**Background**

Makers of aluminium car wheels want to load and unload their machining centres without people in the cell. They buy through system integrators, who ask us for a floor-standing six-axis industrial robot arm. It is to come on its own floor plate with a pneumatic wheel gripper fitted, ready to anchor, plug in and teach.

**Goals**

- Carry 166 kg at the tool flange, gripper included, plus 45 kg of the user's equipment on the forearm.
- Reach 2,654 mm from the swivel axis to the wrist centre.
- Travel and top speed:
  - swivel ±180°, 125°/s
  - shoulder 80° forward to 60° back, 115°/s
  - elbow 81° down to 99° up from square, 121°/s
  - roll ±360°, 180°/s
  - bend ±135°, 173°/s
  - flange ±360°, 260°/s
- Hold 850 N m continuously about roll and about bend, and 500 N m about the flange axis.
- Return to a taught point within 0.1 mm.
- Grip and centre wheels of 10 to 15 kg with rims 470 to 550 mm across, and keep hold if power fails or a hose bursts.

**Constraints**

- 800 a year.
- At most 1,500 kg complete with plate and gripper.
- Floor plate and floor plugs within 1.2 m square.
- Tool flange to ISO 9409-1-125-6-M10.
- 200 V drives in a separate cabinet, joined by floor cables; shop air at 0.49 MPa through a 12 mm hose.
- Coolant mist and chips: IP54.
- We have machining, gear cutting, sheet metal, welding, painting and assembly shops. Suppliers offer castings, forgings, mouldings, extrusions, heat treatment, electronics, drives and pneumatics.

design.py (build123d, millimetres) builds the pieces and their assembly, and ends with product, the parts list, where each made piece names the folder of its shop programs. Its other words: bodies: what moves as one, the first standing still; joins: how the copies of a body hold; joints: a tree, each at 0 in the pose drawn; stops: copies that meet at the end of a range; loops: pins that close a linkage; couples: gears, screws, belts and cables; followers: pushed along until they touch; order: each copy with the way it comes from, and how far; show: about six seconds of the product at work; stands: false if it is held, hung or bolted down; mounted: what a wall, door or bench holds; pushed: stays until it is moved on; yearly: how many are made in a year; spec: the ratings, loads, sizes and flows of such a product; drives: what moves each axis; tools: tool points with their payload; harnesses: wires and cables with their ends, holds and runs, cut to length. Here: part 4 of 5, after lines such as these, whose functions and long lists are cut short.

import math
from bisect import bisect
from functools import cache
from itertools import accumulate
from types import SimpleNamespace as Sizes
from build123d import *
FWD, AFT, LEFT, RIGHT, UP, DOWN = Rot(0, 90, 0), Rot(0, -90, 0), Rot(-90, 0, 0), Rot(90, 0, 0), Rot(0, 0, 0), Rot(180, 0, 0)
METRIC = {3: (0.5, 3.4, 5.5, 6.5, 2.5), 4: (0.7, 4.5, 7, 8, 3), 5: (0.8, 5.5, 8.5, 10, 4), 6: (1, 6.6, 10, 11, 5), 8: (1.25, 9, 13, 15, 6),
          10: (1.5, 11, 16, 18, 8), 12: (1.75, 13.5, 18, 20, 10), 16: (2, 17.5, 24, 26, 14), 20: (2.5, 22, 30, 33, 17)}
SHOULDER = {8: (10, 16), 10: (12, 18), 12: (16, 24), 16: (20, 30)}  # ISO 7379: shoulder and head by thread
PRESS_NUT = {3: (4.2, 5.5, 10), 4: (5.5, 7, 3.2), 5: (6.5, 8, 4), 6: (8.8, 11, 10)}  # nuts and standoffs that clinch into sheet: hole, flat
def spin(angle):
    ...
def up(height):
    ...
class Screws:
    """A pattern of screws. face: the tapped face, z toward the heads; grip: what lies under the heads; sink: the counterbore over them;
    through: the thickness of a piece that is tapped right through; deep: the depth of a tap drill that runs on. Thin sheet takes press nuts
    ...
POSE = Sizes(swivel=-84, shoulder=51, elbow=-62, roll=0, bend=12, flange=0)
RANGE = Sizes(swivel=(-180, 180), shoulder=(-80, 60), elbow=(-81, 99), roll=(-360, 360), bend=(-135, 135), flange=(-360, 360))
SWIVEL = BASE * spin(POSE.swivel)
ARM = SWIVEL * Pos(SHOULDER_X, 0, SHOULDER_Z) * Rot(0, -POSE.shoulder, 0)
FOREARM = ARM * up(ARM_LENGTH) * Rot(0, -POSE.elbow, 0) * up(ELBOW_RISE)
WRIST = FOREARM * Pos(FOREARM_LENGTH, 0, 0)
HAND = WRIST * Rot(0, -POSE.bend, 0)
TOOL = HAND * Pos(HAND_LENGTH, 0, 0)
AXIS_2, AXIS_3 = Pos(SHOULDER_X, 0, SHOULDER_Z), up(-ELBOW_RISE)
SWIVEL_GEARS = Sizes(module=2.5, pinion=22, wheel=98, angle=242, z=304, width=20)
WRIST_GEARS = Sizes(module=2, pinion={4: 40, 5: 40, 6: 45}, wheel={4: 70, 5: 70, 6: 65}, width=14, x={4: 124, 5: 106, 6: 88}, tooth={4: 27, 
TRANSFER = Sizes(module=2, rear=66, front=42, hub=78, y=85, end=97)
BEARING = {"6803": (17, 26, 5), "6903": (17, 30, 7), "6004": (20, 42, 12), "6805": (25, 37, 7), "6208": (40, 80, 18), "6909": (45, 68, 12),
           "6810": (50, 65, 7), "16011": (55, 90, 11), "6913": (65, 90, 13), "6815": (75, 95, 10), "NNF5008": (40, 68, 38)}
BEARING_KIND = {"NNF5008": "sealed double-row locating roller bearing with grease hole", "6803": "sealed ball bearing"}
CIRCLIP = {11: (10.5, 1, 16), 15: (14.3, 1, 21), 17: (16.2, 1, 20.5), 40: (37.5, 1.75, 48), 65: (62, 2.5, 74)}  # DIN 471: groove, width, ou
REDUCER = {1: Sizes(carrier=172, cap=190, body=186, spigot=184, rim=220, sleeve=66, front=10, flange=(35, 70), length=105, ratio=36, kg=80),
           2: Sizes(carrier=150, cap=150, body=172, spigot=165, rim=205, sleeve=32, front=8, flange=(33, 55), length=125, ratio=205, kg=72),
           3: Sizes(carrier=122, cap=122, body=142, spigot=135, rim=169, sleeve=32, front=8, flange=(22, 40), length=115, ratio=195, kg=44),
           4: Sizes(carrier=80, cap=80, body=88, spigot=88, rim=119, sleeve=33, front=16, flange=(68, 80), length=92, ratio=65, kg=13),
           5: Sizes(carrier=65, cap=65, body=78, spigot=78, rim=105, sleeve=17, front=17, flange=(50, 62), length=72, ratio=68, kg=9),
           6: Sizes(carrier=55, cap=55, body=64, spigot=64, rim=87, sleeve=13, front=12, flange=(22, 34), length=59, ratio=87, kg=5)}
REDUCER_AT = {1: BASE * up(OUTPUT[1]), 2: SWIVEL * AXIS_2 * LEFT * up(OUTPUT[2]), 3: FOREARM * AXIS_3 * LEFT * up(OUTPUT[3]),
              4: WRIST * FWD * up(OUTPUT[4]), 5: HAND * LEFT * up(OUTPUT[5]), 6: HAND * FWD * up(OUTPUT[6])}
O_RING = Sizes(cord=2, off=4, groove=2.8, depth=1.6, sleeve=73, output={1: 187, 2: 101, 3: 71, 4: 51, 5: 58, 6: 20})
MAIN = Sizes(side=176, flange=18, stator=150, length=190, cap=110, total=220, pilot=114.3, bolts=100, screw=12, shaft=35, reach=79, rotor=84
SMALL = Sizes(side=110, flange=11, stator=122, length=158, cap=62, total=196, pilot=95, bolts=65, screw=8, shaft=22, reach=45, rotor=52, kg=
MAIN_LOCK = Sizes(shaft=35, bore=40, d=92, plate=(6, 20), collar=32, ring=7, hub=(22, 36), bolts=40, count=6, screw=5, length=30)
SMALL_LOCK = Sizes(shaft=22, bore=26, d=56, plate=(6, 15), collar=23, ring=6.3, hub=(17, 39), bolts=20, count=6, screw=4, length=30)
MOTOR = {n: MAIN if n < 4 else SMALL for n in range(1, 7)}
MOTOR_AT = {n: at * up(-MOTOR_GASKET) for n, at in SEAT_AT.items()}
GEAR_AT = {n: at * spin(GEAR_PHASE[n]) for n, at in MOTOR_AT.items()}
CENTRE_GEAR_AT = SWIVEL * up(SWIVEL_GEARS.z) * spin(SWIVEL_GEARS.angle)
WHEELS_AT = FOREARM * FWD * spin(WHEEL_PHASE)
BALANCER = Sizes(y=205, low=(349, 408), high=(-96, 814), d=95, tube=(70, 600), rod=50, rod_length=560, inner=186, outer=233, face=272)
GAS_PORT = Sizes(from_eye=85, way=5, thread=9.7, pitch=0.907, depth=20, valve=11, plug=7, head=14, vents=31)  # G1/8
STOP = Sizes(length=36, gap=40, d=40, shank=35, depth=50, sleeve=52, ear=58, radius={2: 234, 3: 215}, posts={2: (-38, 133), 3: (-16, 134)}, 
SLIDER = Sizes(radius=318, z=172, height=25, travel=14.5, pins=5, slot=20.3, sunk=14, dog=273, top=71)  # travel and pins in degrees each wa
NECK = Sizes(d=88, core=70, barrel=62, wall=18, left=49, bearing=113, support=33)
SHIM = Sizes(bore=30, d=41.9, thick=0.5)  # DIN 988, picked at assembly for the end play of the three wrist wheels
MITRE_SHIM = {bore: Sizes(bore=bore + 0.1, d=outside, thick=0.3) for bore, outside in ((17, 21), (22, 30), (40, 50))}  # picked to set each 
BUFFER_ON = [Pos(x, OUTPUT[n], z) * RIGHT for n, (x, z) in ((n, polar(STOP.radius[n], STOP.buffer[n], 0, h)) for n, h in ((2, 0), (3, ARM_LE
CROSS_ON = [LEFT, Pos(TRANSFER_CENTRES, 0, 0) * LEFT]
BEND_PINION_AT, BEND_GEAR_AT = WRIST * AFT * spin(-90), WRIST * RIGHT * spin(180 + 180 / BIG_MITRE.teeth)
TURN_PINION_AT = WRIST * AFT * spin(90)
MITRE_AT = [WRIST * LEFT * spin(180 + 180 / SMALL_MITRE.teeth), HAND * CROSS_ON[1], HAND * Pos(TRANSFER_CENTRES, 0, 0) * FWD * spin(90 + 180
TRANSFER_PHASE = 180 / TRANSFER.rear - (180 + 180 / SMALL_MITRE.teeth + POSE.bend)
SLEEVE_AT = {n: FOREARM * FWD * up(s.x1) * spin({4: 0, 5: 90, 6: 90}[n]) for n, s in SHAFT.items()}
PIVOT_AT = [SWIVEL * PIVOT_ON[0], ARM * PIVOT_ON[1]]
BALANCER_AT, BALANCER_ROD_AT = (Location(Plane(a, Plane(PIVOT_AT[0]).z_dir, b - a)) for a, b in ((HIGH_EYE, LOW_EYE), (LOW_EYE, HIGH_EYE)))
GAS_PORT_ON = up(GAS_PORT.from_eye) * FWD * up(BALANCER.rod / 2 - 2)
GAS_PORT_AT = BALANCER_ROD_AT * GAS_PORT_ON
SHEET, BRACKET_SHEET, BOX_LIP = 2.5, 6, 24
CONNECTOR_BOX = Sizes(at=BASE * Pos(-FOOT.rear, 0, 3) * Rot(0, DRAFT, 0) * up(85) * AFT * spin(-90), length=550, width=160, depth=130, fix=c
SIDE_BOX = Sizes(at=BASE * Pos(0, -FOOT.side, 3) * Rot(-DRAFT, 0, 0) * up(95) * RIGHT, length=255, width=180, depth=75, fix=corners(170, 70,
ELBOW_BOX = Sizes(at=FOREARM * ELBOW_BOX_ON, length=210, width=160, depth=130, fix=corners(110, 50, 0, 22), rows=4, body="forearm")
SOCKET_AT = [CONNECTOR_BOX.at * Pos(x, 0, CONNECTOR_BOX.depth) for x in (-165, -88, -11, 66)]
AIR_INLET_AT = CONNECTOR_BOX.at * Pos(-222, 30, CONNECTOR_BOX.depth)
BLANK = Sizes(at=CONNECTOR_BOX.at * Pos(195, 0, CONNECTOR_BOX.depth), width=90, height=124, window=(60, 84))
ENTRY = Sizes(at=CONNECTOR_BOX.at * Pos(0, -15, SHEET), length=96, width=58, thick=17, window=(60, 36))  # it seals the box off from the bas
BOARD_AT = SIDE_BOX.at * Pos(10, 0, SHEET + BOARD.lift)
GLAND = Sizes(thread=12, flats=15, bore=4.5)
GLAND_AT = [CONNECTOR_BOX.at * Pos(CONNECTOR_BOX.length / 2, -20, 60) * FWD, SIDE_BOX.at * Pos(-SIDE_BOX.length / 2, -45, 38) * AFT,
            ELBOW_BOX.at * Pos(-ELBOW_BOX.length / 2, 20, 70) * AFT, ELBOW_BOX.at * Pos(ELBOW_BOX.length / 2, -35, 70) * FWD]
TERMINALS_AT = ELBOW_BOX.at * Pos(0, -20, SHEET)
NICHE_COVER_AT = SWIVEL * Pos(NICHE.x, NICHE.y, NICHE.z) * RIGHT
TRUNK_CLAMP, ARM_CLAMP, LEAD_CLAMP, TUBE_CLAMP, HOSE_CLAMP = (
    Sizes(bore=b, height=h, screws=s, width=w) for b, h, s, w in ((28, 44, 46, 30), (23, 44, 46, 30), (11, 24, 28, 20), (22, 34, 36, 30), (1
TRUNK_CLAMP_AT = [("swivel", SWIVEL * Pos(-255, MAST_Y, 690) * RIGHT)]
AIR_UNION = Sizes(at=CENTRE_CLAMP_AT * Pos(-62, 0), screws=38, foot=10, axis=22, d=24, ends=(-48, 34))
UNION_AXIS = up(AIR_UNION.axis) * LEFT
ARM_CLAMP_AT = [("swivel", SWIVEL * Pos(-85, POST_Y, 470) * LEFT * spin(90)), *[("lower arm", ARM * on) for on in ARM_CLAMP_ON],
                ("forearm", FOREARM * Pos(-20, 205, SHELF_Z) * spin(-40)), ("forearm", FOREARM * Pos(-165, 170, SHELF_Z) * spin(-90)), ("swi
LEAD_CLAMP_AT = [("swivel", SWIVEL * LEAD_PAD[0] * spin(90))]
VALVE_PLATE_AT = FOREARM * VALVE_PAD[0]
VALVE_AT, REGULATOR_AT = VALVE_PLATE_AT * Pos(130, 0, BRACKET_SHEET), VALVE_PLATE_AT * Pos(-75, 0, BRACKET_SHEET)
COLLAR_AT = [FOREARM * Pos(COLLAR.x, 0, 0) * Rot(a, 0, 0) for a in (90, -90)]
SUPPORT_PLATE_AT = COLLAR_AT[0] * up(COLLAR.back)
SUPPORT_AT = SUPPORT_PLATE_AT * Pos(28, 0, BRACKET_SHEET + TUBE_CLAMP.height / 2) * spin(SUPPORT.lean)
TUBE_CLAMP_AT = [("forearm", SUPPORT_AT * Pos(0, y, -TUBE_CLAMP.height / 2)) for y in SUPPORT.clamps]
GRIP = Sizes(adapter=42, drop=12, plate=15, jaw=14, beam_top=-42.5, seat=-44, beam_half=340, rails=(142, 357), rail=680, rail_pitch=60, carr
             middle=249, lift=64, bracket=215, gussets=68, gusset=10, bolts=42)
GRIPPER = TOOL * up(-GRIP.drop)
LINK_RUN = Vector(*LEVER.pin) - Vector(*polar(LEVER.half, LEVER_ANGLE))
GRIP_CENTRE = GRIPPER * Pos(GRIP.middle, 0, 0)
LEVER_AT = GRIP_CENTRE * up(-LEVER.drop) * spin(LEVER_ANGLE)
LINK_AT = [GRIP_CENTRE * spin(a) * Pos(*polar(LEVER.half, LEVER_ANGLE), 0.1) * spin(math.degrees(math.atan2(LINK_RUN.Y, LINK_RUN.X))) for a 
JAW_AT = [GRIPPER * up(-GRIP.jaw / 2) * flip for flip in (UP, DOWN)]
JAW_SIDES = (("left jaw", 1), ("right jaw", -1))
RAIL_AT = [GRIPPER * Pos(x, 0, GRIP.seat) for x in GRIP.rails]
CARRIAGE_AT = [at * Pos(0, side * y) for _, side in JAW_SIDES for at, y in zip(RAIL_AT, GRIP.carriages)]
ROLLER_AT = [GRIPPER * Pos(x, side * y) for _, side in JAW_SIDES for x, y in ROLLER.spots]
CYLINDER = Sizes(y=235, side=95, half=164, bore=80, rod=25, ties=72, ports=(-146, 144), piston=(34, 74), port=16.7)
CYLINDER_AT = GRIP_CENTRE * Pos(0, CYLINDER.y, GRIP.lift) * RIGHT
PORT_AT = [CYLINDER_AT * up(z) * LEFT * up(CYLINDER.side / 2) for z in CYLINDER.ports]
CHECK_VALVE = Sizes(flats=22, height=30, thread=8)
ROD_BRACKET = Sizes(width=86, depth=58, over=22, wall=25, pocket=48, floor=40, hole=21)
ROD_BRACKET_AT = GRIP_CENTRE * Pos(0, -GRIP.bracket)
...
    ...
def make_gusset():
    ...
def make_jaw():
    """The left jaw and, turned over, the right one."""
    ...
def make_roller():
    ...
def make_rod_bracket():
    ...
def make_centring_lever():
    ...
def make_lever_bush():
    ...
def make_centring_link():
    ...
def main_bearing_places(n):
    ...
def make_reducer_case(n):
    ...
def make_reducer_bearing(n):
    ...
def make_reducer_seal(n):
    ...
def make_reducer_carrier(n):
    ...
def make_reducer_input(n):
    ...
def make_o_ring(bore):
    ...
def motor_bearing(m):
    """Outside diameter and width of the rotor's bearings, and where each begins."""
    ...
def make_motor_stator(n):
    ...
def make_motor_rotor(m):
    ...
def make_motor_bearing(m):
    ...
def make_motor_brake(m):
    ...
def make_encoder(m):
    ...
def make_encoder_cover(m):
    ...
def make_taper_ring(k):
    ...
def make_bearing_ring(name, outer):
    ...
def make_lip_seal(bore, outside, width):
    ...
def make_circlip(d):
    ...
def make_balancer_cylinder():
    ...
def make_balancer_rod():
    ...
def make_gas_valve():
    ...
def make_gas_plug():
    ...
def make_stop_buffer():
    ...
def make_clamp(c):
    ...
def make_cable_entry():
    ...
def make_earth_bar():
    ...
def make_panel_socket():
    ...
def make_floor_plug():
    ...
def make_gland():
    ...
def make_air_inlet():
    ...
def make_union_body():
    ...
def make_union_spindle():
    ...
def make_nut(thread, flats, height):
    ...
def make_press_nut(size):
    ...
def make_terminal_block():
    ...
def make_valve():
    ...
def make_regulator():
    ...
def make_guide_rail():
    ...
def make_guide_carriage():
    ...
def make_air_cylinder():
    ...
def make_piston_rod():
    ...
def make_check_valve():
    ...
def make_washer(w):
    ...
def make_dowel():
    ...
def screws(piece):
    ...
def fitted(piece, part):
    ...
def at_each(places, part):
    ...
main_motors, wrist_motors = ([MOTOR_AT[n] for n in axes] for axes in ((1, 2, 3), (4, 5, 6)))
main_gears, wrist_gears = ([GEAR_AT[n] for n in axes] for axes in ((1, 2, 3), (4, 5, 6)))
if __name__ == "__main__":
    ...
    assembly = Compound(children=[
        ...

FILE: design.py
        BALANCER_AT * make_balancer_cylinder(),  # Balancer cylinder-1
        BALANCER_ROD_AT * make_balancer_rod(),  # Balancer rod-1
        GAS_PORT_AT * up(-GAS_PORT.depth) * make_gas_valve(),  # Gas valve-1
        GAS_PORT_AT * make_gas_plug(),  # Gas plug-1
        *at_each(PIVOT_AT, make_balancer_pin()),  # Balancer pin
        *at_each([s.face for s in POST_SCREWS + BUFFER_SCREWS], make_stop_post()),  # Stop post
        *at_each([*[ARM * on for on in BUFFER_ON], SLIDER_AT * Pos(SLIDER.dog, 0, SLIDER.top - STOP.length)], make_stop_buffer()),  # Stop buffer
        FOREARM * make_elbow_housing(),  # Elbow housing-1
        FOREARM * make_forearm(),  # Forearm-1
        *at_each(main_motors, make_motor_stator(1)),  # Main stator
        *at_each(main_motors, make_motor_rotor(MAIN)),  # Main rotor
        *at_each([at * up(z) for at in main_motors for z in motor_bearing(MAIN)[2]], make_motor_bearing(MAIN)),  # Main rotor bearing
        *at_each(main_motors, make_motor_brake(MAIN)),  # Main brake
        *at_each(main_motors, make_encoder(MAIN)),  # Main encoder
        *at_each(main_motors, make_encoder_cover(MAIN)),  # Main encoder cover
        *at_each(main_motors, make_main_gasket()),  # Main gasket
        *at_each(main_gears, make_main_holding_plate()),  # Main holding plate
        *at_each(main_gears, make_main_collar()),  # Main collar
        *at_each(wrist_motors, make_motor_stator(4)),  # Wrist stator
        *at_each(wrist_motors, make_motor_rotor(SMALL)),  # Wrist rotor
        *at_each([at * up(z) for at in wrist_motors for z in motor_bearing(SMALL)[2]], make_motor_bearing(SMALL)),  # Wrist rotor bearing
        *at_each(wrist_motors, make_motor_brake(SMALL)),  # Wrist brake
        *at_each(wrist_motors, make_encoder(SMALL)),  # Wrist encoder
        *at_each(wrist_motors, make_encoder_cover(SMALL)),  # Wrist encoder cover
        *at_each(wrist_motors, make_wrist_gasket()),  # Wrist gasket
        *at_each(wrist_gears, make_wrist_holding_plate()),  # Wrist holding plate
        *at_each(wrist_gears, make_wrist_collar()),  # Wrist collar
        GEAR_AT[1] * make_swivel_pinion(),  # Swivel pinion-1
        *at_each(main_gears[1:], make_input_gear()),  # Input gear
        *at_each(wrist_gears[:2], make_long_pinion()),  # Long pinion
        GEAR_AT[6] * make_short_pinion(),  # Short pinion-1
        REDUCER_AT[1] * make_reducer_case(1),  # Reducer 1 case-1
        REDUCER_AT[1] * make_reducer_carrier(1),  # Reducer 1 carrier-1
        REDUCER_AT[1] * make_reducer_input(1),  # Reducer 1 input-1
        *at_each(main_bearing_places(1), make_reducer_bearing(1)),  # Reducer 1 bearing
        *fitted("Reducer 1 seal", make_reducer_seal(1)),  # Reducer 1 seal
        REDUCER_AT[2] * make_reducer_case(2),  # Reducer 2 case-1
        REDUCER_AT[2] * make_reducer_carrier(2),  # Reducer 2 carrier-1
        REDUCER_AT[2] * make_reducer_input(2),  # Reducer 2 input-1
        *at_each(main_bearing_places(2), make_reducer_bearing(2)),  # Reducer 2 bearing
        *fitted("Reducer 2 seal", make_reducer_seal(2)),  # Reducer 2 seal
        REDUCER_AT[3] * make_reducer_case(3),  # Reducer 3 case-1
        REDUCER_AT[3] * make_reducer_carrier(3),  # Reducer 3 carrier-1
        REDUCER_AT[3] * make_reducer_input(3),  # Reducer 3 input-1
        *at_each(main_bearing_places(3), make_reducer_bearing(3)),  # Reducer 3 bearing
        *fitted("Reducer 3 seal", make_reducer_seal(3)),  # Reducer 3 seal
        REDUCER_AT[4] * make_reducer_case(4),  # Reducer 4 case-1
        REDUCER_AT[4] * make_reducer_carrier(4),  # Reducer 4 carrier-1
        REDUCER_AT[4] * make_reducer_input(4),  # Reducer 4 input-1
        *at_each(main_bearing_places(4), make_reducer_bearing(4)),  # Reducer 4 bearing
        REDUCER_AT[5] * make_reducer_case(5),  # Reducer 5 case-1
        REDUCER_AT[5] * make_reducer_carrier(5),  # Reducer 5 carrier-1
        REDUCER_AT[5] * make_reducer_input(5),  # Reducer 5 input-1
        *at_each(main_bearing_places(5), make_reducer_bearing(5)),  # Reducer 5 bearing
        REDUCER_AT[6] * make_reducer_case(6),  # Reducer 6 case-1
        REDUCER_AT[6] * make_reducer_carrier(6),  # Reducer 6 carrier-1
        REDUCER_AT[6] * make_reducer_input(6),  # Reducer 6 input-1
        *at_each(main_bearing_places(6), make_reducer_bearing(6)),  # Reducer 6 bearing
        WHEELS_AT * make_roll_wheel(),  # Roll wheel-1
        WHEELS_AT * make_bend_wheel(),  # Bend wheel-1
        WHEELS_AT * make_flange_wheel(),  # Flange wheel-1
        WHEELS_AT * make_roll_shaft(),  # Roll shaft-1
        WHEELS_AT * make_bend_shaft(),  # Bend shaft-1
        WHEELS_AT * make_flange_shaft(),  # Flange shaft-1
        SLEEVE_AT[4] * make_roll_sleeve(),  # Roll sleeve-1
        SLEEVE_AT[5] * make_bend_sleeve(),  # Bend sleeve-1
        SLEEVE_AT[6] * make_flange_sleeve(),  # Flange sleeve-1
        REDUCER_AT[4] * make_roll_housing(),  # Roll housing-1
        WRIST * make_wrist_body(),  # Wrist body-1
        BEND_PINION_AT * make_bend_pinion(),  # Bend pinion-1
        BEND_GEAR_AT * make_bend_gear(),  # Bend gear-1
        TURN_PINION_AT * make_flange_pinion(),  # Flange pinion-1
        HAND * make_wrist_fork(),  # Wrist fork-1
        REDUCER_AT[5] * make_bend_cover(),  # Bend cover-1
        *at_each([HAND * on for on in CROSS_ON], make_bearing_cartridge()),  # Bearing cartridge
        *at_each(MITRE_AT, make_cross_mitre()),  # Cross mitre
        MITRE_AT[0] * spin(TRANSFER_PHASE) * make_transfer_wheel(),  # Transfer wheel-1
        MITRE_AT[1] * make_transfer_pinion(),  # Transfer pinion-1
        COVER_SCREWS.face * make_cover_gasket(),  # Cover gasket-1
        GEAR_COVER_AT * make_gear_cover(),  # Gear cover-1
        REDUCER_AT[6] * make_nose_ring(),  # Nose ring-1
        REDUCER_AT[6] * make_tool_flange(),  # Tool flange-1
        CONNECTOR_BOX.at * make_connector_box(),  # Connector box-1
        CONNECTOR_BOX.at * make_connector_panel(),  # Connector panel-1
        ENTRY.at * make_cable_entry(),  # Cable entry-1
        EARTH_BAR_AT * make_earth_bar(),  # Earth bar-1
        *at_each(SOCKET_AT, make_panel_socket()),  # Panel socket
        *at_each(SOCKET_AT, make_floor_plug()),  # Floor plug
        BLANK.at * make_blanking_plate(),  # Blanking plate-1
        AIR_INLET_AT * make_air_inlet(),  # Air inlet-1
        SIDE_BOX.at * make_battery_box(),  # Battery box-1
        SIDE_BOX.at * make_battery_lid(),  # Battery lid-1
        BOARD_AT * make_battery_board(),  # Battery board-1
        ELBOW_BOX.at * make_elbow_box(),  # Elbow box-1
        ELBOW_BOX.at * make_elbow_lid(),  # Elbow lid-1
        TERMINALS_AT * make_terminal_block(),  # Terminal block-1
        *at_each(GLAND_AT, make_gland()),  # Gland
        *at_each([at * up(-SHEET) * DOWN for at in GLAND_AT], make_nut(GLAND.thread, GLAND.flats, 5)),  # Lock nut
        AIR_INLET_AT * up(-SHEET) * DOWN * make_nut(20, 24, 5),  # Inlet nut-1
        NICHE_COVER_AT * make_niche_cover(),  # Niche cover-1
        SWIVEL * make_cable_mast(),  # Cable mast-1
        AIR_UNION.at * make_union_body(),  # Air union body-1
        AIR_UNION.at * UNION_AXIS * make_union_spindle(),  # Air union spindle-1
        SWIVEL * make_cable_post(),  # Cable post-1
        FOREARM * make_cable_shelf(),  # Cable shelf-1
        *at_each([at for _, at in TRUNK_CLAMP_AT], make_clamp(TRUNK_CLAMP)),  # Trunk clamp
        *at_each([at for _, at in ARM_CLAMP_AT], make_clamp(ARM_CLAMP)),  # Arm clamp
        *at_each([at for _, at in LEAD_CLAMP_AT], make_clamp(LEAD_CLAMP)),  # Lead clamp
        *at_each([at * half for half in (UP, up(TUBE_CLAMP.height) * DOWN) for _, at in TUBE_CLAMP_AT], make_clamp(TUBE_CLAMP)),  # Tube clamp
        *at_each([at for _, at in HOSE_CLAMP_AT], make_clamp(HOSE_CLAMP)),  # Hose clamp
        VALVE_PLATE_AT * make_valve_plate(),  # Valve plate-1
        VALVE_AT * make_valve(),  # Valve-1
        REGULATOR_AT * make_regulator(),  # Regulator-1
        *at_each(COLLAR_AT, make_support_collar()),  # Support collar
        SUPPORT_PLATE_AT * make_support_plate(),  # Support plate-1
        SUPPORT_AT * make_hose_support(),  # Hose support-1
        *fitted("Dowel", make_dowel()),  # Dowel
        TOOL * FWD * make_tool_adapter(),  # Tool adapter-1
        BACK_PLATE_AT * make_back_plate(),  # Back plate-1
        GRIPPER * make_gripper_beam(),  # Gripper beam-1
        *at_each([GRIPPER * Pos(GRIP.adapter + GRIP.plate, y, GRIP.beam_top) * RIGHT for y in (-GRIP.gussets, GRIP.gussets)], make_gusset()),  # Gusset
        *at_each(RAIL_AT, make_guide_rail()),  # Guide rail
        *at_each(CARRIAGE_AT, make_guide_carriage()),  # Guide carriage
        *at_each(JAW_AT, make_jaw()),  # Jaw
        *at_each(ROLLER_AT, make_roller()),  # Roller
        CYLINDER_AT * make_air_cylinder(),  # Air cylinder-1
        CYLINDER_AT * make_piston_rod(),  # Piston rod-1
        PORT_AT[1] * make_check_valve(),  # Check valve-1
        ROD_BRACKET_AT * make_rod_bracket(),  # Rod bracket-1

        ROD_BRACKET_AT * up(GRIP.lift) * RIGHT * up(ROD_BRACKET.wall) * make_nut(20, 30, 10),  # Rod nut-1
        LEVER_AT * make_centring_lever(),  # Centring lever-1
        GRIP_CENTRE * make_lever_bush(),  # Lever bush-1
        *at_each(LINK_AT, make_centring_link()),  # Centring link
        *fitted("Bearing 6913 inner ring", make_bearing_ring("6913", False)),  # Bearing 6913 inner ring
        *fitted("Bearing 6913 outer ring", make_bearing_ring("6913", True)),  # Bearing 6913 outer ring
        *fitted("Bearing NNF5008 inner ring", make_bearing_ring("NNF5008", False)),  # Bearing NNF5008 inner ring
        *fitted("Bearing NNF5008 outer ring", make_bearing_ring("NNF5008", True)),  # Bearing NNF5008 outer ring
        *fitted("Bearing 6004 inner ring", make_bearing_ring("6004", False)),  # Bearing 6004 inner ring
        *fitted("Bearing 6004 outer ring", make_bearing_ring("6004", True)),  # Bearing 6004 outer ring
        *fitted("Bearing 6805 inner ring", make_bearing_ring("6805", False)),  # Bearing 6805 inner ring
        *fitted("Bearing 6805 outer ring", make_bearing_ring("6805", True)),  # Bearing 6805 outer ring
        *fitted("Bearing 6810 inner ring", make_bearing_ring("6810", False)),  # Bearing 6810 inner ring
        *fitted("Bearing 6810 outer ring", make_bearing_ring("6810", True)),  # Bearing 6810 outer ring
        *fitted("Bearing 16011 inner ring", make_bearing_ring("16011", False)),  # Bearing 16011 inner ring
        *fitted("Bearing 16011 outer ring", make_bearing_ring("16011", True)),  # Bearing 16011 outer ring
        *fitted("Bearing 6815 inner ring", make_bearing_ring("6815", False)),  # Bearing 6815 inner ring
        *fitted("Bearing 6815 outer ring", make_bearing_ring("6815", True)),  # Bearing 6815 outer ring
        *fitted("Bearing 6909 inner ring", make_bearing_ring("6909", False)),  # Bearing 6909 inner ring
        *fitted("Bearing 6909 outer ring", make_bearing_ring("6909", True)),  # Bearing 6909 outer ring
        *fitted("Bearing 6208 inner ring", make_bearing_ring("6208", False)),  # Bearing 6208 inner ring
        *fitted("Bearing 6208 outer ring", make_bearing_ring("6208", True)),  # Bearing 6208 outer ring
        *fitted("Bearing 6903 inner ring", make_bearing_ring("6903", False)),  # Bearing 6903 inner ring
        *fitted("Bearing 6903 outer ring", make_bearing_ring("6903", True)),  # Bearing 6903 outer ring
        *fitted("Bearing 6803 inner ring", make_bearing_ring("6803", False)),  # Bearing 6803 inner ring
        *fitted("Bearing 6803 outer ring", make_bearing_ring("6803", True)),  # Bearing 6803 outer ring
        *fitted("Lip seal 95x115x12", make_lip_seal(95, 115, 12)),  # Lip seal 95x115x12
        *fitted("Lip seal 48x68x10", make_lip_seal(48, 68, 10)),  # Lip seal 48x68x10
        *fitted("Lip seal 160x180x10", make_lip_seal(160, 180, 10)),  # Lip seal 160x180x10
        *fitted("Lip seal 130x150x10", make_lip_seal(130, 150, 10)),  # Lip seal 130x150x10
        *fitted("Lip seal 55x90x5", make_lip_seal(55, 90, 5)),  # Lip seal 55x90x5
        *fitted("Lip seal 110x130x8", make_lip_seal(110, 130, 8)),  # Lip seal 110x130x8
        *fitted("Lip seal 24x35x7", make_lip_seal(24, 35, 7)),  # Lip seal 24x35x7
        *fitted("Lip seal 48x62x8", make_lip_seal(48, 62, 8)),  # Lip seal 48x62x8
        *fitted("Lip seal 72x88x7", make_lip_seal(72, 88, 7)),  # Lip seal 72x88x7
        *fitted("Lip seal 70x90x10", make_lip_seal(70, 90, 10)),  # Lip seal 70x90x10
        *fitted("Lip seal 47x58x7", make_lip_seal(47, 58, 7)),  # Lip seal 47x58x7
        *fitted("Circlip 65", make_circlip(65)),  # Circlip 65
        *fitted("Circlip 40", make_circlip(40)),  # Circlip 40
        *fitted("Circlip 17", make_circlip(17)),  # Circlip 17
        *fitted("Circlip 15", make_circlip(15)),  # Circlip 15
        *fitted("Circlip 11", make_circlip(11)),  # Circlip 11
        *fitted("O-ring 374", make_o_ring(374)),  # O-ring 374
        *fitted("O-ring 372", make_o_ring(372)),  # O-ring 372
        *fitted("O-ring 144", make_o_ring(144)),  # O-ring 144
        *fitted("O-ring 336", make_o_ring(336)),  # O-ring 336
        *fitted("O-ring 200", make_o_ring(200)),  # O-ring 200
        *fitted("O-ring 276", make_o_ring(276)),  # O-ring 276
        *fitted("O-ring 140", make_o_ring(140)),  # O-ring 140
        *fitted("O-ring 182", make_o_ring(182)),  # O-ring 182
        *fitted("O-ring 100", make_o_ring(100)),  # O-ring 100
        *fitted("O-ring 162", make_o_ring(162)),  # O-ring 162
        *fitted("O-ring 114", make_o_ring(114)),  # O-ring 114
        *fitted("O-ring 134", make_o_ring(134)),  # O-ring 134
        *fitted("O-ring 51", make_o_ring(51)),  # O-ring 51
        *fitted("O-ring 38", make_o_ring(38)),  # O-ring 38
        *fitted("Press nut M5", make_press_nut(5)),  # Press nut M5
        *fitted("Press nut M4", make_press_nut(4)),  # Press nut M4
        *fitted("Standoff", make_press_nut(3)),  # Standoff
        *fitted("Earth standoff", make_press_nut(6)),  # Earth standoff
        *fitted("Shim", make_washer(SHIM)),  # Shim
        *fitted("Mitre shim 17", make_washer(MITRE_SHIM[17])),  # Mitre shim 17
        *fitted("Mitre shim 22", make_washer(MITRE_SHIM[22])),  # Mitre shim 22
        *fitted("Mitre shim 40", make_washer(MITRE_SHIM[40])),  # Mitre shim 40
        *fitted("Forearm washer", make_washer(FOREARM_WASHER)),  # Forearm washer
        *fitted("Wrist washer", make_washer(WRIST_WASHER)),  # Wrist washer
        *fitted("Taper ring 35", make_taper_ring(MAIN_LOCK)),  # Taper ring 35
        *fitted("Taper ring 22", make_taper_ring(SMALL_LOCK)),  # Taper ring 22
        *screws("Button screw M5x10"),  # Button screw M5x10
        *screws("Grease plug M10x6"),  # Grease plug M10x6
        *screws("Grease nipple M10x6"),  # Grease nipple M10x6
        *screws("Jack screw M20x100"),  # Jack screw M20x100
        *screws("Screw M3x6"),  # Screw M3x6
        *screws("Screw M4x12"),  # Screw M4x12
        *screws("Screw M4x16"),  # Screw M4x16
        *screws("Screw M4x30"),  # Screw M4x30
        *screws("Screw M5x16"),  # Screw M5x16
        *screws("Screw M5x20"),  # Screw M5x20
        *screws("Screw M5x25"),  # Screw M5x25
        *screws("Screw M5x30"),  # Screw M5x30
        *screws("Screw M6x12"),  # Screw M6x12
        *screws("Screw M6x16"),  # Screw M6x16
        *screws("Screw M6x20"),  # Screw M6x20
        *screws("Screw M6x25"),  # Screw M6x25
        *screws("Screw M6x35"),  # Screw M6x35
        *screws("Screw M6x40"),  # Screw M6x40
        *screws("Screw M6x50"),  # Screw M6x50
        *screws("Screw M6x55"),  # Screw M6x55
        *screws("Screw M8x16"),  # Screw M8x16
        *screws("Screw M8x20"),  # Screw M8x20
        *screws("Screw M8x25"),  # Screw M8x25
        *screws("Screw M8x30"),  # Screw M8x30
        *screws("Screw M8x40"),  # Screw M8x40
        *screws("Screw M8x55"),  # Screw M8x55
        *screws("Screw M10x25"),  # Screw M10x25
        *screws("Screw M10x35"),  # Screw M10x35
        *screws("Screw M10x80"),  # Screw M10x80
        *screws("Screw M12x35"),  # Screw M12x35
        *screws("Screw M12x40"),  # Screw M12x40
        *screws("Screw M12x50"),  # Screw M12x50
        *screws("Screw M12x55"),  # Screw M12x55
        *screws("Screw M12x70"),  # Screw M12x70
        *screws("Screw M16x60"),  # Screw M16x60
        *screws("Screw M16x70"),  # Screw M16x70
        *screws("Screw M20x65"),  # Screw M20x65
        *screws("Screw M20x110"),  # Screw M20x110
        *screws("Shoulder screw M8x21"),  # Shoulder screw M8x21
        *screws("Shoulder screw M10x61"),  # Shoulder screw M10x61
        *screws("Shoulder screw M12x58"),  # Shoulder screw M12x58
        *screws("Shoulder screw M16x62"),  # Shoulder screw M16x62
    ])


# ================================================================ product
def copies(piece, *numbers):
    return [f"{piece}-{k}" for k in numbers]


def point(frame, x=0, y=0, z=0):
    return [round(v, 4) for v in (frame * Pos(x, y, z)).position]


def way(frame, x=0, y=0, z=1):
    return [round(v, 8) for v in (frame * Pos(x, y, z)).position - frame.position]


def made(material, finish, *names):
    return {name: {"folder": name.lower().replace(" ", "_"), "material": material, "finish": finish} for name in names}


def bought(name, finish="steel", material="steel C45", **more):
    return {"bought": name, "finish": finish, "material": material, **more}


def o_ring(f):
    return {"bought": f"ORING {f.piece.split()[1]}x{O_RING.cord}"}


def thread(male, d, pitch, z0, z1, at=UP):
    return {"male": male, "d": d, "pitch": pitch, "from": point(at, z=z0), "to": point(at, z=z1)}


def tapped(place, *patterns):
    return [thread(False, s.size, s.pitch, 0, -s.thread, place.inverse() * m) for s in patterns for m in s.mouths]


def fastener(s):
    """Cap screws are of class 12.9, and all are set with thread locker, which also seals those that pass into a grease room."""
    size = f"M{s.size}x{s.length}"
    if s.kind in ("Screw", "Button screw"):
        return {"bought": f"{'ISO4762' if s.kind == 'Screw' else 'ISO7380'} {size}", "finish": WHITE if s.piece in PAINTED_SCREWS else "zinc steel"}
    if s.kind == "Shoulder screw":
        return bought(f"ISO 7379 shoulder screw {SHOULDER[s.size][0]} x {int(s.grip)}, M{s.size}", threads=[thread(True, s.size, s.pitch, -s.grip, -s.length)])
    name = {"Grease plug": "taper socket plug DIN 906, M10x1", "Grease nipple": "grease nipple DIN 71412 A, M10x1", "Jack screw": f"flat-point set screw DIN 913, {size}"}[s.kind]
    return bought(name, "blackened steel", threads=[thread(True, s.size, s.pitch, 0, -s.length)])


def motor_part(n, part):
    return f"{'Main' if n < 4 else 'Wrist'} {part}-{(n - 1) % 3 + 1}"


def motor_case(n):
    k = (n - 1) % 3
    return [motor_part(n, part) for part in ("stator", "brake", "encoder", "encoder cover")] + copies(f"{'Main' if n < 4 else 'Wrist'} rotor bearing", 2 * k + 1, 2 * k + 2)


def reducer_case(n):
    return [f"Reducer {n} case-1", *copies(f"Reducer {n} bearing", 1, 2)]


WHITE, BLACK = "white paint", "black paint"
GAS_SPRING = "nitrogen gas spring balancer, 28.5 kN at 14.5 MPa, stroke 220, supplied uncharged"
PAINTED_SCREWS = [s.piece for s in (FOREARM_SCREWS, CASE_SCREWS[4], CASE_SCREWS[5], CASE_SCREWS[6], PIN_SCREWS[1])]
PIECES = {
    **made("ductile iron", WHITE, "Base", "Swivel frame", "Lower arm", "Wrist body"),
    **made("aluminium A356", WHITE, "Elbow housing", "Forearm", "Wrist fork"),
    **made("aluminium 6061-T6", WHITE, "Roll housing", "Bend cover", "Nose ring", "Gear cover", "Support collar", "Valve plate"),
    **made("aluminium 6061-T6", "black anodised", "Tool adapter", "Rod bracket"),
    **made("alloy steel 42CrMo4", "steel", "Centre gear", "Swivel pinion", "Input gear", "Long pinion", "Short pinion", "Roll wheel", "Bend wheel", "Flange wheel", "Transfer wheel", "Transfer pinion"),
    **made("case-hardening steel 16MnCr5", "steel", "Bend pinion", "Bend gear", "Flange pinion", "Cross mitre"),
    **made("alloy steel 42CrMo4", "steel", "Roll shaft", "Bend shaft", "Flange shaft", "Roll sleeve", "Bend sleeve", "Flange sleeve", "Main holding plate", "Wrist holding plate"),
    **made("alloy steel 42CrMo4", "blackened steel", "Balancer pin", "Stop dog"),
    **made("alloy steel 42CrMo4", "zinc steel", "Stop post"),
    **made("steel C45", "steel", "Main collar", "Wrist collar", "Bearing cartridge", "Cable sleeve"),
    **made("steel C45", WHITE, "Tool flange"),
    **made("steel C45", "zinc steel", "Lever bush"),
    **made("structural steel S355", "zinc steel", "Stop slider", "Slider pin"),
    **made("mild steel S235", "dark grey paint", "Floor plate"),
    **made("mild steel S235", WHITE, "Connector box", "Connector panel", "Battery box", "Battery lid", "Elbow box", "Elbow lid", "Cable mast", "Cable post", "Cable shelf", "Support plate", "Hose support"),
    **made("mild steel S235", BLACK, "Niche cover", "Blanking plate", "Back plate", "Gripper beam", "Gusset"),
    **made("mild steel S235", "blackened steel", "Jaw", "Centring lever", "Centring link"),
    **made("rubber NBR", "black rubber", "Cover gasket"),
    **made("card", "black rubber", "Main gasket", "Wrist gasket"),  # oil-proof aramid fibre jointing
    **made("acetal (POM)", "white plastic", "Roller", "Sleeve bush"),
    **made("FR4", "green plastic", "Battery board"),
    "Balancer cylinder": bought(GAS_SPRING, "grey paint", grams=15000),
    "Balancer rod": bought(GAS_SPRING, "chrome", grams=5800, threads=[thread(False, GAS_PORT.thread, GAS_PORT.pitch, 0, -GAS_PORT.depth, GAS_PORT_ON)]),
    "Gas valve": bought("nitrogen charge and bleed valve insert G1/8, 25 MPa", "brass", "brass C360", threads=[thread(True, GAS_PORT.thread, GAS_PORT.pitch, GAS_PORT.valve, 0)]),
    "Gas plug": bought("sealing screw plug DIN 908, G1/8", "zinc steel", threads=[thread(True, GAS_PORT.thread, GAS_PORT.pitch, 0, -GAS_PORT.plug)]),
    "Stop buffer": bought("polyurethane buffer sleeve 39 x 52 x 36", "black rubber", "TPU", grams=40),
    "Hard washer": bought("hardened washer 21 x 40 x 4.5, 35 HRC"),
    "Earth lock washer": bought("serrated lock washer DIN 6798 A 6.4", "zinc steel", "spring steel"),
    "Shim": bought("shim ring DIN 988, 30 x 42"),
    **{f"Mitre shim {bore}": bought(f"shim ring {bore} x {shim.d}, 0.1 to 0.5 thick") for bore, shim in MITRE_SHIM.items()},
    **{f"{name} washer": bought(f"hardened washer {w.bore} x {w.d} x {w.thick}, 300 HV", WHITE) for name, w in (("Forearm", FOREARM_WASHER), ("Wrist", WRIST_WASHER))},
    "Cable entry": bought(f"split cable entry frame with clamping grommet, bore {TRUNK_CLAMP.bore}, IP54", "black plastic", "PA6"),
    "Earth bar": bought("earth terminal bar, 9 ways to 10 mm2", "brass", "brass C360"),
    "Check valve": bought("pilot-operated check valve G3/8 with push-in fittings", "nickel", "brass C360", grams=70, threads=[thread(True, CYLINDER.port, 1.337, 0, -CHECK_VALVE.thread)]),
    "Dowel": {"bought": "ISO2338 10x20"},
    "Panel socket": bought("heavy-duty connector 10B, bulkhead housing with insert", "grey paint", "aluminium A380", grams=190),
    "Floor plug": bought("heavy-duty connector 10B, side-entry hood with insert", WHITE, "aluminium A380", grams=260),
    "Air inlet": bought("bulkhead push-in fitting 12 mm with non-return valve, M20x1.5", "nickel", "brass C360", threads=[thread(True, 20, 1.5, 0, -20)]),
    **{f"Air union {part}": bought("ball-bearing rotary union with 12 mm push-in fittings, 1 MPa", "nickel", "brass C360") for part in ("body", "spindle")},
    "Gland": bought("cable gland M12x1.5", "black plastic", "PA6", threads=[thread(True, GLAND.thread, 1.5, 0, -10)]),
    "Lock nut": bought("lock nut M12x1.5", "nickel", "brass C360", threads=[thread(False, GLAND.thread, 1.5, 0, 5)]),
    "Inlet nut": bought("lock nut M20x1.5", "nickel", "brass C360", threads=[thread(False, 20, 1.5, 0, 5)]),
    **{name: bought(f"self-clinching {kind} M{size}", "zinc steel", threads=[thread(False, size, METRIC[size][0], 0.5 - SHEET, PRESS_NUT[size][2])])
       for name, kind, size in (("Standoff", "standoff", 3), ("Press nut M4", "nut", 4), ("Press nut M5", "nut", 5), ("Earth standoff", "standoff", 6))},
    "Rod nut": bought("piston rod nut M20x1.5", threads=[thread(False, 20, 1.5, 0, 10)]),
    "Terminal block": bought("terminal block, 4 ways, 250 V 10 A", "grey plastic", "PA6", grams=40),
    "Valve": bought("manifold with a 5/2 double solenoid valve and a spare station, 24 V 2 W", "light grey paint", "aluminium 6061-T6", grams=1100),
    "Regulator": bought("air filter regulator with gauge, 0.02 to 0.2 MPa", "light grey paint", "aluminium A380", grams=650),
    "Guide rail": bought("linear guide HGW20, rail 680 with two carriages", grams=1360),
    "Guide carriage": bought("linear guide HGW20, rail 680 with two carriages", grams=400, threads=tapped(CARRIAGE_AT[0], CARRIAGE_SCREWS[0])),
    "Air cylinder": bought("pneumatic cylinder ISO 15552, bore 80, stroke 200, rod extended by 80", "light grey paint", "aluminium 6061-T6", grams=3900,
                           threads=[*tapped(CYLINDER_AT, CYLINDER_SCREWS, CLAMP_SCREWS["cylinder"]), thread(False, CYLINDER.port, 1.337, 0, -CHECK_VALVE.thread - 3, CYLINDER_AT.inverse() * PORT_AT[1])]),
    "Piston rod": bought("pneumatic cylinder ISO 15552, bore 80, stroke 200, rod extended by 80", "chrome", grams=1700, threads=[thread(True, 20, 1.5, CYLINDER.y + GRIP.bracket, CYLINDER.y + GRIP.bracket + 40)]),
    **{f"{name} clamp": bought(f"split block clamp, bore {c.bore}", "black plastic", "PP") for name, c in (("Trunk", TRUNK_CLAMP), ("Arm", ARM_CLAMP), ("Lead", LEAD_CLAMP), ("Hose", HOSE_CLAMP))},
    "Tube clamp": bought(f"half of a split tube clamp, bore {TUBE_CLAMP.bore}", WHITE, "aluminium 6061-T6"),
    **{f"Bearing {kind} {race} ring": bought(f"{BEARING_KIND.get(kind, 'ball bearing')} {kind}, {d} x {outside} x {width}", material="bearing steel 100Cr6")
       for kind, (d, outside, width) in BEARING.items() for race in ("inner", "outer")},
    **{f.piece: bought(f.piece.lower() + ", NBR", "black rubber", "rubber NBR") for f in vars(SEALS).values()},
    CARTRIDGE_O_RING.piece: o_ring(CARTRIDGE_O_RING),
    **{f"Circlip {d}": bought(f"circlip DIN 471, {d} mm", "blackened steel", "spring steel", flexible=True) for d in CIRCLIP},
    **{f"Taper ring {k.shaft}": bought(f"taper clamping ring pair {k.shaft} x {k.bore}") for k in (MAIN_LOCK, SMALL_LOCK)},
    **{s.piece: fastener(s) for s in Screws.patterns if s.body}}
for size, m, rating in (("Main", MAIN, "5.5 kW, 26 N m, 24 A"), ("Wrist", SMALL, "2.2 kW, 10.5 N m, 9 A")):
    for part, share, finish in (("stator", 0.64, BLACK), ("rotor", 0.23, "steel"), ("rotor bearing", 0.015, "steel"), ("brake", 0.07, "steel"), ("encoder", 0.01, "grey plastic"), ("encoder cover", 0.02, BLACK)):
        PIECES[f"{size} {part}"] = bought(f"AC servo motor 200 V, {rating} at 2000 rpm, to 4000 rpm by field weakening, with 24 V brake and absolute encoder", finish, grams=round(1000 * m.kg * share))
for n, r in REDUCER.items():
    taps = {"carrier": [CARRIER_SCREWS[n]] * (n != 5) + [WEB_SCREWS, SLEEVE_SCREWS] * (n == 1), "input": [CENTRE_GEAR_SCREWS] * (n == 1)}
    for part, share, finish in (("case", 0.27, WHITE), ("carrier", 0.65, "steel"), ("bearing", 0.025, "steel"), ("input", 0.03, "steel")):
        PIECES[f"Reducer {n} {part}"] = bought(f"cycloidal reducer {2 * r.rim} mm, {r.ratio} to 1", finish, grams=round(1000 * r.kg * share), threads=tapped(REDUCER_AT[n], *taps.get(part, [])))
    PIECES.update({f.piece: o_ring(f) for f in O_RINGS[n]})
PIECES.update({f.piece: bought(PIECES[f"Reducer {n} case"]["bought"], "black rubber", "rubber NBR") for n, f in OUTPUT_SEALS.items()})

BODIES = {
    "base": ["Floor plate-1", "Base-1", *reducer_case(1), "Connector box-1", "Connector panel-1", "Cable entry-1", "Earth bar-1", "Battery box-1"],
    "slider": ["Stop slider-1", "Slider pin-1", "Stop buffer-3"],
    "swivel": ["Swivel frame-1", "Reducer 1 carrier-1", "Cable sleeve-1", *copies("Sleeve bush", 1, 2), "Stop dog-1", *reducer_case(2), *copies("Stop post", 1, 2), "Balancer pin-1", "Niche cover-1",
               "Cable mast-1", "Air union body-1", "Air union spindle-1", "Cable post-1", "Trunk clamp-1", *copies("Arm clamp", 1, 6), "Lead clamp-1"],
    "centre gear": ["Centre gear-1", "Reducer 1 input-1"],
    "lower arm": ["Lower arm-1", "Reducer 2 carrier-1", "Reducer 3 carrier-1", "Balancer pin-2", *copies("Stop post", 5, 6), *copies("Stop buffer", 1, 2), *copies("Arm clamp", 2, 3)],
    "balancer": ["Balancer cylinder-1"],
    "balancer rod": ["Balancer rod-1", "Gas valve-1", "Gas plug-1"],
    "forearm": ["Elbow housing-1", "Forearm-1", "Roll housing-1", *reducer_case(3), *reducer_case(4), *copies("Stop post", 3, 4), "Elbow box-1", "Elbow lid-1", "Terminal block-1",
                *copies("Gland", 3, 4), *copies("Lock nut", 3, 4), "Cable shelf-1", *copies("Arm clamp", 4, 5), "Valve plate-1", "Valve-1", "Regulator-1",
                *copies("Support collar", 1, 2), "Support plate-1", *copies("Tube clamp", 1, 2, 3, 4), "Hose support-1", "Hose clamp-1"],
    "roll shaft": ["Roll wheel-1", "Roll shaft-1", "Roll sleeve-1", "Reducer 4 input-1"],
    "bend shaft": ["Bend wheel-1", "Bend shaft-1", "Bend sleeve-1"],
    "flange shaft": ["Flange wheel-1", "Flange shaft-1", "Flange sleeve-1"],
    "wrist": ["Wrist body-1", "Reducer 4 carrier-1", "Reducer 5 carrier-1"],
    "bend pinion": ["Bend pinion-1"],
    "bend gear": ["Bend gear-1", "Reducer 5 input-1"],
    "flange pinion": ["Flange pinion-1"],
    "rear mitre": ["Cross mitre-1"],
    "transfer wheel": ["Transfer wheel-1"],
    "front mitre": ["Cross mitre-2", "Transfer pinion-1"],
    "output mitre": ["Cross mitre-3", "Reducer 6 input-1"],
    "hand": ["Wrist fork-1", *reducer_case(5), *reducer_case(6), "Bend cover-1", *copies("Bearing cartridge", 1, 2), "Cover gasket-1", "Gear cover-1", "Nose ring-1"],
    "tool": ["Tool flange-1", "Reducer 6 carrier-1", "Tool adapter-1", "Back plate-1", "Gripper beam-1", *copies("Gusset", 1, 2), *copies("Guide rail", 1, 2), "Lever bush-1"],
    "left jaw": ["Jaw-1", *copies("Guide carriage", 1, 2), *copies("Roller", 1, 2), "Air cylinder-1", "Check valve-1", "Hose clamp-2"],
    "right jaw": ["Jaw-2", *copies("Guide carriage", 3, 4), *copies("Roller", 3, 4), "Piston rod-1", "Rod bracket-1", "Rod nut-1"],
    "lever": ["Centring lever-1"],
    "left link": ["Centring link-1"],
    "right link": ["Centring link-2"]}
for n in MOTOR:
    BODIES[LINK[n]] += [*motor_case(n), motor_part(n, "gasket")]
    BODIES[f"rotor {n}"] = [motor_part(n, part) for part in ("rotor", "holding plate", "collar")] + [MOTOR_GEAR[n]] + [f"Reducer {n} input-1"] * (n in (2, 3))
for s in Screws.patterns:
    if s.body:
        BODIES[s.body] += s.names

for f in Fitting.fitted:
    next(names for names in BODIES.values() if f.host in names).append(f.name)

JOINS = [[f.name, f.host, f.join] for f in Fitting.fitted if f.join]
JOINS += [[f.name, motor_part(n, "rotor"), "press"] for n, rings in TAPER_RINGS.items() for f in rings]  # they slide on, and the lock screws wedge them tight on shaft and hub
JOINS += [[f"{axis} shaft-1", f"{axis} {part}-1", "press"] for axis in ("Roll", "Bend", "Flange") for part in ("wheel", "sleeve")]
JOINS += [[f"Floor plug-{k}", f"Panel socket-{k}", "snap"] for k in range(1, 5)]  # a lever on the socket latches over the hood's two pins
JOINS += [["Stop buffer-3", "Slider pin-1", "press"], ["Slider pin-1", "Stop slider-1", "weld"], ["Back plate-1", "Gripper beam-1", "weld"]]  # MAG fillet welds
for k in (1, 2):
    JOINS += [[f"Gusset-{k}", "Back plate-1", "weld"], [f"Gusset-{k}", "Gripper beam-1", "weld"], [f"Support collar-{k}", "Forearm-1", "clamp"], [f"Stop buffer-{k}", f"Stop post-{k + 4}", "press"],
              [f"Sleeve bush-{k}", "Cable sleeve-1", "snap"]]
JOINS += [[f"Tube clamp-{k}", "Hose support-1", "clamp"] for k in range(1, 5)]


def hinge(name, on, at, moves=None, **more):
    return {"name": name, "type": "hinge", "on": on, "moves": moves or name, "at": point(at), "axis": way(at), **more}


def slide(name, on, at, travel, moves=None):
    return {**hinge(name, on, at, moves), "type": "slide", "range": travel}


def robot_axis(name, on, moves, at, **first):
    return hinge(name, on, at, moves, range=[end - vars(POSE)[name] for end in vars(RANGE)[name]], after={other: first.get(other, 0) for other in vars(POSE) if other != name})


def pin(first, second, at):
    return {"between": [first, second], "at": point(at), "axis": way(at)}


def mesh(follows, drive, ratio, *between):
    return {"follows": follows, "drive": drive, "ratio": ratio, "between": between}


def reduction(n, follows, drive):
    return {**mesh(follows, drive, REDUCER[n].ratio, f"Reducer {n} input-1", f"Reducer {n} carrier-1"), "unit": True}


JOINTS = [
    robot_axis("swivel", "base", "swivel", REDUCER_AT[1]),
    robot_axis("shoulder", "swivel", "lower arm", ARM * RIGHT),
    robot_axis("elbow", "lower arm", "forearm", FOREARM * AXIS_3 * RIGHT),
    robot_axis("roll", "forearm", "wrist", REDUCER_AT[4]),
    robot_axis("bend", "wrist", "hand", WRIST * RIGHT, shoulder=-POSE.shoulder, elbow=-POSE.elbow),
    robot_axis("flange", "hand", "tool", TOOL * FWD),
    slide("grip", "tool", CARRIAGE_AT[2] * LEFT, [-GRIP.opening, GRIP.travel], "right jaw"),
    slide("left jaw", "tool", CARRIAGE_AT[0] * RIGHT, [-GRIP.opening, GRIP.travel]),
    hinge("lever", "tool", LEVER_AT),
    *[hinge(name, "lever", at) for name, at in zip(("left link", "right link"), LINK_AT)],
    hinge("slider", "base", SLIDER_AT, range=[-SLIDER.travel, SLIDER.travel]),
    hinge("balancer", "lower arm", PIVOT_AT[1] * up(BALANCER.y)),
    slide("balancer rod", "balancer", BALANCER_AT, [-145, 62]),
    hinge("centre gear", "swivel", CENTRE_GEAR_AT),
    *[hinge(f"rotor {n}", LINK[n], MOTOR_AT[n]) for n in MOTOR],
    *[hinge(name, "forearm", WHEELS_AT * up(WRIST_GEARS.x[n])) for n, name in ((4, "roll shaft"), (5, "bend shaft"), (6, "flange shaft"))],
    hinge("bend pinion", "wrist", BEND_PINION_AT * up(NECK.bearing)),
    hinge("bend gear", "hand", BEND_GEAR_AT * up(80)),
    hinge("flange pinion", "wrist", TURN_PINION_AT * up(NECK.bearing)),
    hinge("rear mitre", "wrist", MITRE_AT[0] * up(60)),
    hinge("transfer wheel", "hand", MITRE_AT[0] * up(TRANSFER.y)),
    hinge("front mitre", "hand", MITRE_AT[1] * up(60)),
    hinge("output mitre", "hand", MITRE_AT[2] * up(60))]
LOOPS = [pin("balancer rod", "swivel", PIVOT_AT[0] * up(BALANCER.y)),
         *[pin(f"{side} link", f"{side} jaw", at * Pos(LINK_RUN.length, 0)) for side, at in zip(("left", "right"), LINK_AT)],
         pin("bend shaft", "bend pinion", SLEEVE_AT[5] * Pos(18, 0, 18)),
         pin("flange shaft", "flange pinion", SLEEVE_AT[6] * Pos(7, 0, 15)),
         pin("rear mitre", "transfer wheel", MITRE_AT[0] * Pos(7, 0, 91))]
COUPLES = [
    reduction(1, "centre gear", "swivel"), reduction(2, "rotor 2", "shoulder"), reduction(3, "rotor 3", "elbow"),
    reduction(4, "roll shaft", "roll"), reduction(5, "bend gear", "bend"), reduction(6, "output mitre", "flange"),
    mesh("rotor 1", "centre gear", SWIVEL_GEARS.wheel / SWIVEL_GEARS.pinion, "Swivel pinion-1", "Centre gear-1"),
    mesh("bend pinion", "bend gear", -1 - 1 / REDUCER[5].ratio, "Bend pinion-1", "Bend gear-1"),  # mitres, 1 to 1; the gear is counted from the tilting hand
    mesh("front mitre", "output mitre", -1, "Cross mitre-2", "Cross mitre-3"),
    mesh("transfer wheel", "front mitre", -TRANSFER.front / TRANSFER.rear, "Transfer wheel-1", "Transfer pinion-1"),
    mesh("flange pinion", "rear mitre", -1, "Flange pinion-1", "Cross mitre-1"),
    *[mesh(f"rotor {n}", f"{axis.lower()} shaft", -WRIST_GEARS.wheel[n] / WRIST_GEARS.pinion[n], MOTOR_GEAR[n], f"{axis} wheel-1") for n, axis in ((4, "Roll"), (5, "Bend"), (6, "Flange"))]]
# Motor torque x overall ratio (160, 205, 195, 114, 119, 80) x efficiency (0.85, less for each gear pair); the peak is three times the rating.
# The torques hold to 2000 rpm. Above that the drivers weaken the field and hold the power, so that top speed, 3930 rpm at most, comes with half the torque.
# The balancer pushes with 26.6 kN upright and 33.3 at full reach, where it takes 7300 of the 9900 N m on the shoulder; it leaves the motor 4300 N m at most.
DRIVES = [{"joint": joint, "by": [motor_part(n, "stator"), motor_part(n, "rotor")], "rated": rated, "peak": 3 * rated, "speed": speed, "brake": True, **more} for n, joint, rated, speed, more in (
    (1, "swivel", 3420, 125, {}), (2, "shoulder", 4530, 115, {}), (3, "elbow", 4310, 121, {}), (4, "roll", 990, 180, {}), (5, "bend", 1000, 173, {"with": "roll"}), (6, "flange", 630, 260, {"with": "bend"}))]
# 0.2 MPa on the rod side of the piston; the rollers close on rims of 445 to 565 mm, and their flanges open to 574.
DRIVES += [{"joint": "grip", "by": ["Air cylinder-1", "Piston rod-1"], "rated": 900, "peak": 900, "speed": 100}]


def put(names, frame=UP, travel=60, x=0, y=0, z=1):
    """One step of the order: the copies come from this way in the frame."""
    return {"put": [names] if isinstance(names, str) else getattr(names, "names", names), "from": way(frame, x, y, z), "travel": travel}


def drive_in(*patterns):
    return [put(s, s.face, s.length + s.sink + 5) for s in patterns]


def drive_in_from_side(s, side=None, lift=0, names=None):
    """Screws under an overhang: each comes in over the pattern's rim, or from the given side."""
    return [{"put": [name], "path": [way(m, z=lift or s.length + s.sink + 5), side or list(300 * (m.position - s.face.position).normalized())]} for name, m in zip(names or s.names, s.mouths)][::-1]


def group(name, first, *steps):
    return {"group": name, "steps": [{"put": [first] if isinstance(first, str) else first}, *steps]}


def motor_steps(n):
    at, (near, far) = MOTOR_AT[n], TAPER_RINGS[n]
    support = [put(BEARINGS.pinion, at), put(CLIPS.pinion, at)] * (n == 1)
    return [group(f"motor {n}", [*motor_case(n), motor_part(n, "rotor")], *[put(name, at, 100) for name in (motor_part(n, "gasket"), motor_part(n, "holding plate"), motor_part(n, "collar"), near, far, MOTOR_GEAR[n])],
                  *drive_in(LOCK_SCREWS[n]), *support), put(f"@motor {n}", at * DOWN, 150), put(MOTOR_SCREWS[n], at * DOWN, 260)]


def reducer_group(n, *steps):
    rings = [put(f, REDUCER_AT[n], 100, z=-inward) for f, (*_, inward) in zip(O_RINGS[n], O_RING_SEATS[n])]
    seal = OUTPUT_SEALS[n].names if n in OUTPUT_SEALS else []
    return group(f"reducer {n}", [*reducer_case(n), f"Reducer {n} carrier-1", f"Reducer {n} input-1", *seal], *rings, *[put(DOWELS[k], REDUCER_AT[n]) for k in DOWELS if k == n], *steps)


def shimmed(name, at, *steps):
    """A mitre gear with its shim, as a group under the gear's name."""
    return group(name.lower(), name, put(MITRE_SHIMS[name], at, 280), *steps)


def clamp_steps(*names):
    return [step for name in names for step in (put(CLAMP_COPY[name], CLAMP_SCREWS[name].face, 20), *drive_in(CLAMP_SCREWS[name]))]


def gland_steps(*numbers):
    return [step for k in numbers for step in (put(f"Gland-{k}", GLAND_AT[k - 1], 20), put(f"Lock nut-{k}", GLAND_AT[k - 1] * DOWN, 12))]


def cartridge_steps(k):
    at, (inner, outer) = MITRE_AT[k - 1], BEARINGS.cross[k - 1]
    seal = [put(CARTRIDGE_O_RING, at * DOWN)] * (k == 1)
    return [shimmed(f"Cross mitre-{k}", at), group(f"cartridge {k}", f"Bearing cartridge-{k}", *seal, put(inner, at * DOWN), put(outer, at), put(f"@cross mitre-{k}", at * DOWN, 90)),
            put(f"@cartridge {k}", at, 110), *drive_in(CARTRIDGE_SCREWS[k - 1])]


def rail_steps(k):
    """First the screws beside the carriages, then those under them."""
    s = RAIL_SCREWS[k]
    under = [name for name, m in zip(s.names, s.mouths) if abs((m.position - s.face.position).length - GRIP.carriages[k]) < GRIP.travel / 2]
    return [put([name for name in s.names if name not in under], TOOL), {**put(under, TOOL), "aside": CARRIAGES_SHUT}]


CLAMP_COPY = dict(zip(CLAMP_NAMES, ["Trunk clamp-1", *copies("Arm clamp", *range(1, 7)), "Lead clamp-1", *copies("Tube clamp", 1, 2), *copies("Hose clamp", 1, 2)]))
CARRIAGES_SHUT = dict(zip(copies("Guide carriage", 1, 2, 3, 4), [way(TOOL, 0, -side * GRIP.travel, 0) for _, side in JAW_SIDES for _ in GRIP.carriages]))
AHEAD, BEHIND = FOREARM * FWD, FOREARM * AFT
ORDER = [
    {"put": ["Floor plate-1"]}, put("Base-1", travel=300), put(copies("Hard washer", *range(1, 9))), *drive_in(BASE_BOLTS, JACK_SCREWS, *PLUGS.base), put(SEALS.sump, travel=80),
    group("slider", "Stop slider-1", put("Slider pin-1"), put("Stop buffer-3")), put("@slider"), *drive_in(SLIDER_SCREWS),
    reducer_group(1, put("Cable sleeve-1", DOWN, 200), *drive_in(SLEEVE_SCREWS), put("Sleeve bush-1", DOWN), put("Sleeve bush-2"), put("Centre gear-1", travel=80), *drive_in(CENTRE_GEAR_SCREWS)),
    put("@reducer 1", travel=100), *drive_in(CASE_SCREWS[1]),
    group("frame", "Swivel frame-1", put(SEALS.sleeve, DOWN), put(SEALS.shoulder, MOTOR_AT[2] * DOWN, 110), put("Stop dog-1", DOWN), *drive_in(DOG_SCREW, *PLUGS.frame)),
    put("@frame", travel=200), *drive_in_from_side(WEB_SCREWS, way(SWIVEL, 0, 400, 0), lift=90), *drive_in(CARRIER_SCREWS[1]),
    reducer_group(2), {"put": ["@reducer 2"], "path": [way(SWIVEL, 0, 76, 0), way(SWIVEL, 300, 0, 400)]}, *drive_in(CASE_SCREWS[2]),
    put(copies("Stop post", 1, 2), ARM * LEFT), *drive_in(*POST_SCREWS[:2]),
    group("balancer", ["Balancer cylinder-1", "Balancer rod-1"], put("Gas valve-1", GAS_PORT_AT, 30), put(BEARINGS.low_eye, ARM * LEFT), put(BEARINGS.high_eye, ARM * LEFT)),
    group("lower arm", "Lower arm-1", put(copies("Stop post", 5, 6), ARM * RIGHT), *drive_in(*BUFFER_SCREWS, *PLUGS.arm), put(copies("Stop buffer", 1, 2), ARM * RIGHT),
          put("@balancer", BALANCER_AT, 1100), put("Balancer pin-2", ARM * LEFT, 140), *drive_in(PIN_SCREWS[1])),
    {"put": ["@lower arm"], "path": [way(ARM, 0, 6, 0), way(ARM, 0, 0, 700)]}, *drive_in(CARRIER_SCREWS[2]), put("Balancer pin-1", ARM * LEFT, 140), *drive_in(PIN_SCREWS[0], *NIPPLES),
    # The shafts are shrunk into the bare wheels and sleeves; bearings and seals follow when these are cold.
    group("bend shaft", "Bend wheel-1", put("Bend shaft-1", AHEAD), put("Bend sleeve-1", AHEAD), put(SEALS.flange_hub, BEHIND), put(BEARINGS.roll_wheel, AHEAD, 820)),
    group("roll shaft", "Roll wheel-1", put("Roll shaft-1", AHEAD), put("Roll sleeve-1", AHEAD), put(SEALS.bend_hub, BEHIND), put(BEARINGS.forearm, AHEAD, 820)),
    group("shafts", "Flange wheel-1", put("Flange shaft-1", AHEAD), put("Flange sleeve-1", AHEAD), put(BEARINGS.bend_wheel, AHEAD, 820), put(BEARINGS.flange_wheel, BEHIND),
          put("@bend shaft", AHEAD, 820), put("@roll shaft", AHEAD, 820)),
    group("forearm", "Forearm-1", put(SEALS.roll_hub, BEHIND), put(SEALS.roll_sleeve, AHEAD), *drive_in(*PLUGS.forearm)),
    reducer_group(3),
    group("elbow", "Elbow housing-1", put(SEALS.elbow, MOTOR_AT[3] * DOWN, 110), put("@reducer 3", ARM * LEFT, 140), *drive_in(CASE_SCREWS[3]),
          put(copies("Stop post", 3, 4), ARM * LEFT), *drive_in(*POST_SCREWS[2:], *PLUGS.elbow), put(WHEEL_SHIM, AHEAD, 120),
          put("@shafts", AHEAD, 130), put(DOWELS["elbow"], AHEAD), put("@forearm", AHEAD, 780), *drive_in_from_side(FOREARM_SCREWS, names=FOREARM_WASHERS), *drive_in_from_side(FOREARM_SCREWS, lift=120)),
    put("@elbow", ARM * RIGHT, 100), *drive_in(CARRIER_SCREWS[3]),
    group("mast", "Cable mast-1", *clamp_steps("centre", "mast"), put(["Air union body-1", "Air union spindle-1"], AIR_UNION.at), *drive_in(UNION_SCREWS)),
    put("@mast", travel=15), *drive_in_from_side(MAST_SCREWS, way(SWIVEL, -400, 0, 0)),
    *[step for n in MOTOR for step in motor_steps(n)],
    shimmed("Flange pinion-1", BEHIND, put(BEARINGS.inner_front, BEHIND, 280)),
    group("pinions", "Bend pinion-1", put(BEARINGS.neck, BEHIND, 170), put(MITRE_SHIMS["Bend pinion-1"], BEHIND), put(BEARINGS.cone, BEHIND), put(CLIPS.bend_pinion, BEHIND),
          put("@flange pinion-1", AHEAD, 290), put(BEARINGS.inner_rear, BEHIND), put(CLIPS.flange_pinion, BEHIND)),
    reducer_group(4, put(DOWELS["forearm"], BEHIND), put(SEALS.bend_sleeve, AHEAD), put("Roll housing-1", AHEAD, 80), put(SEALS.roll, AHEAD)),
    shimmed("Bend gear-1", BEND_GEAR_AT), reducer_group(5, put("@bend gear-1", REDUCER_AT[5], 100), put(CLIPS.bend_gear, BEND_GEAR_AT)),
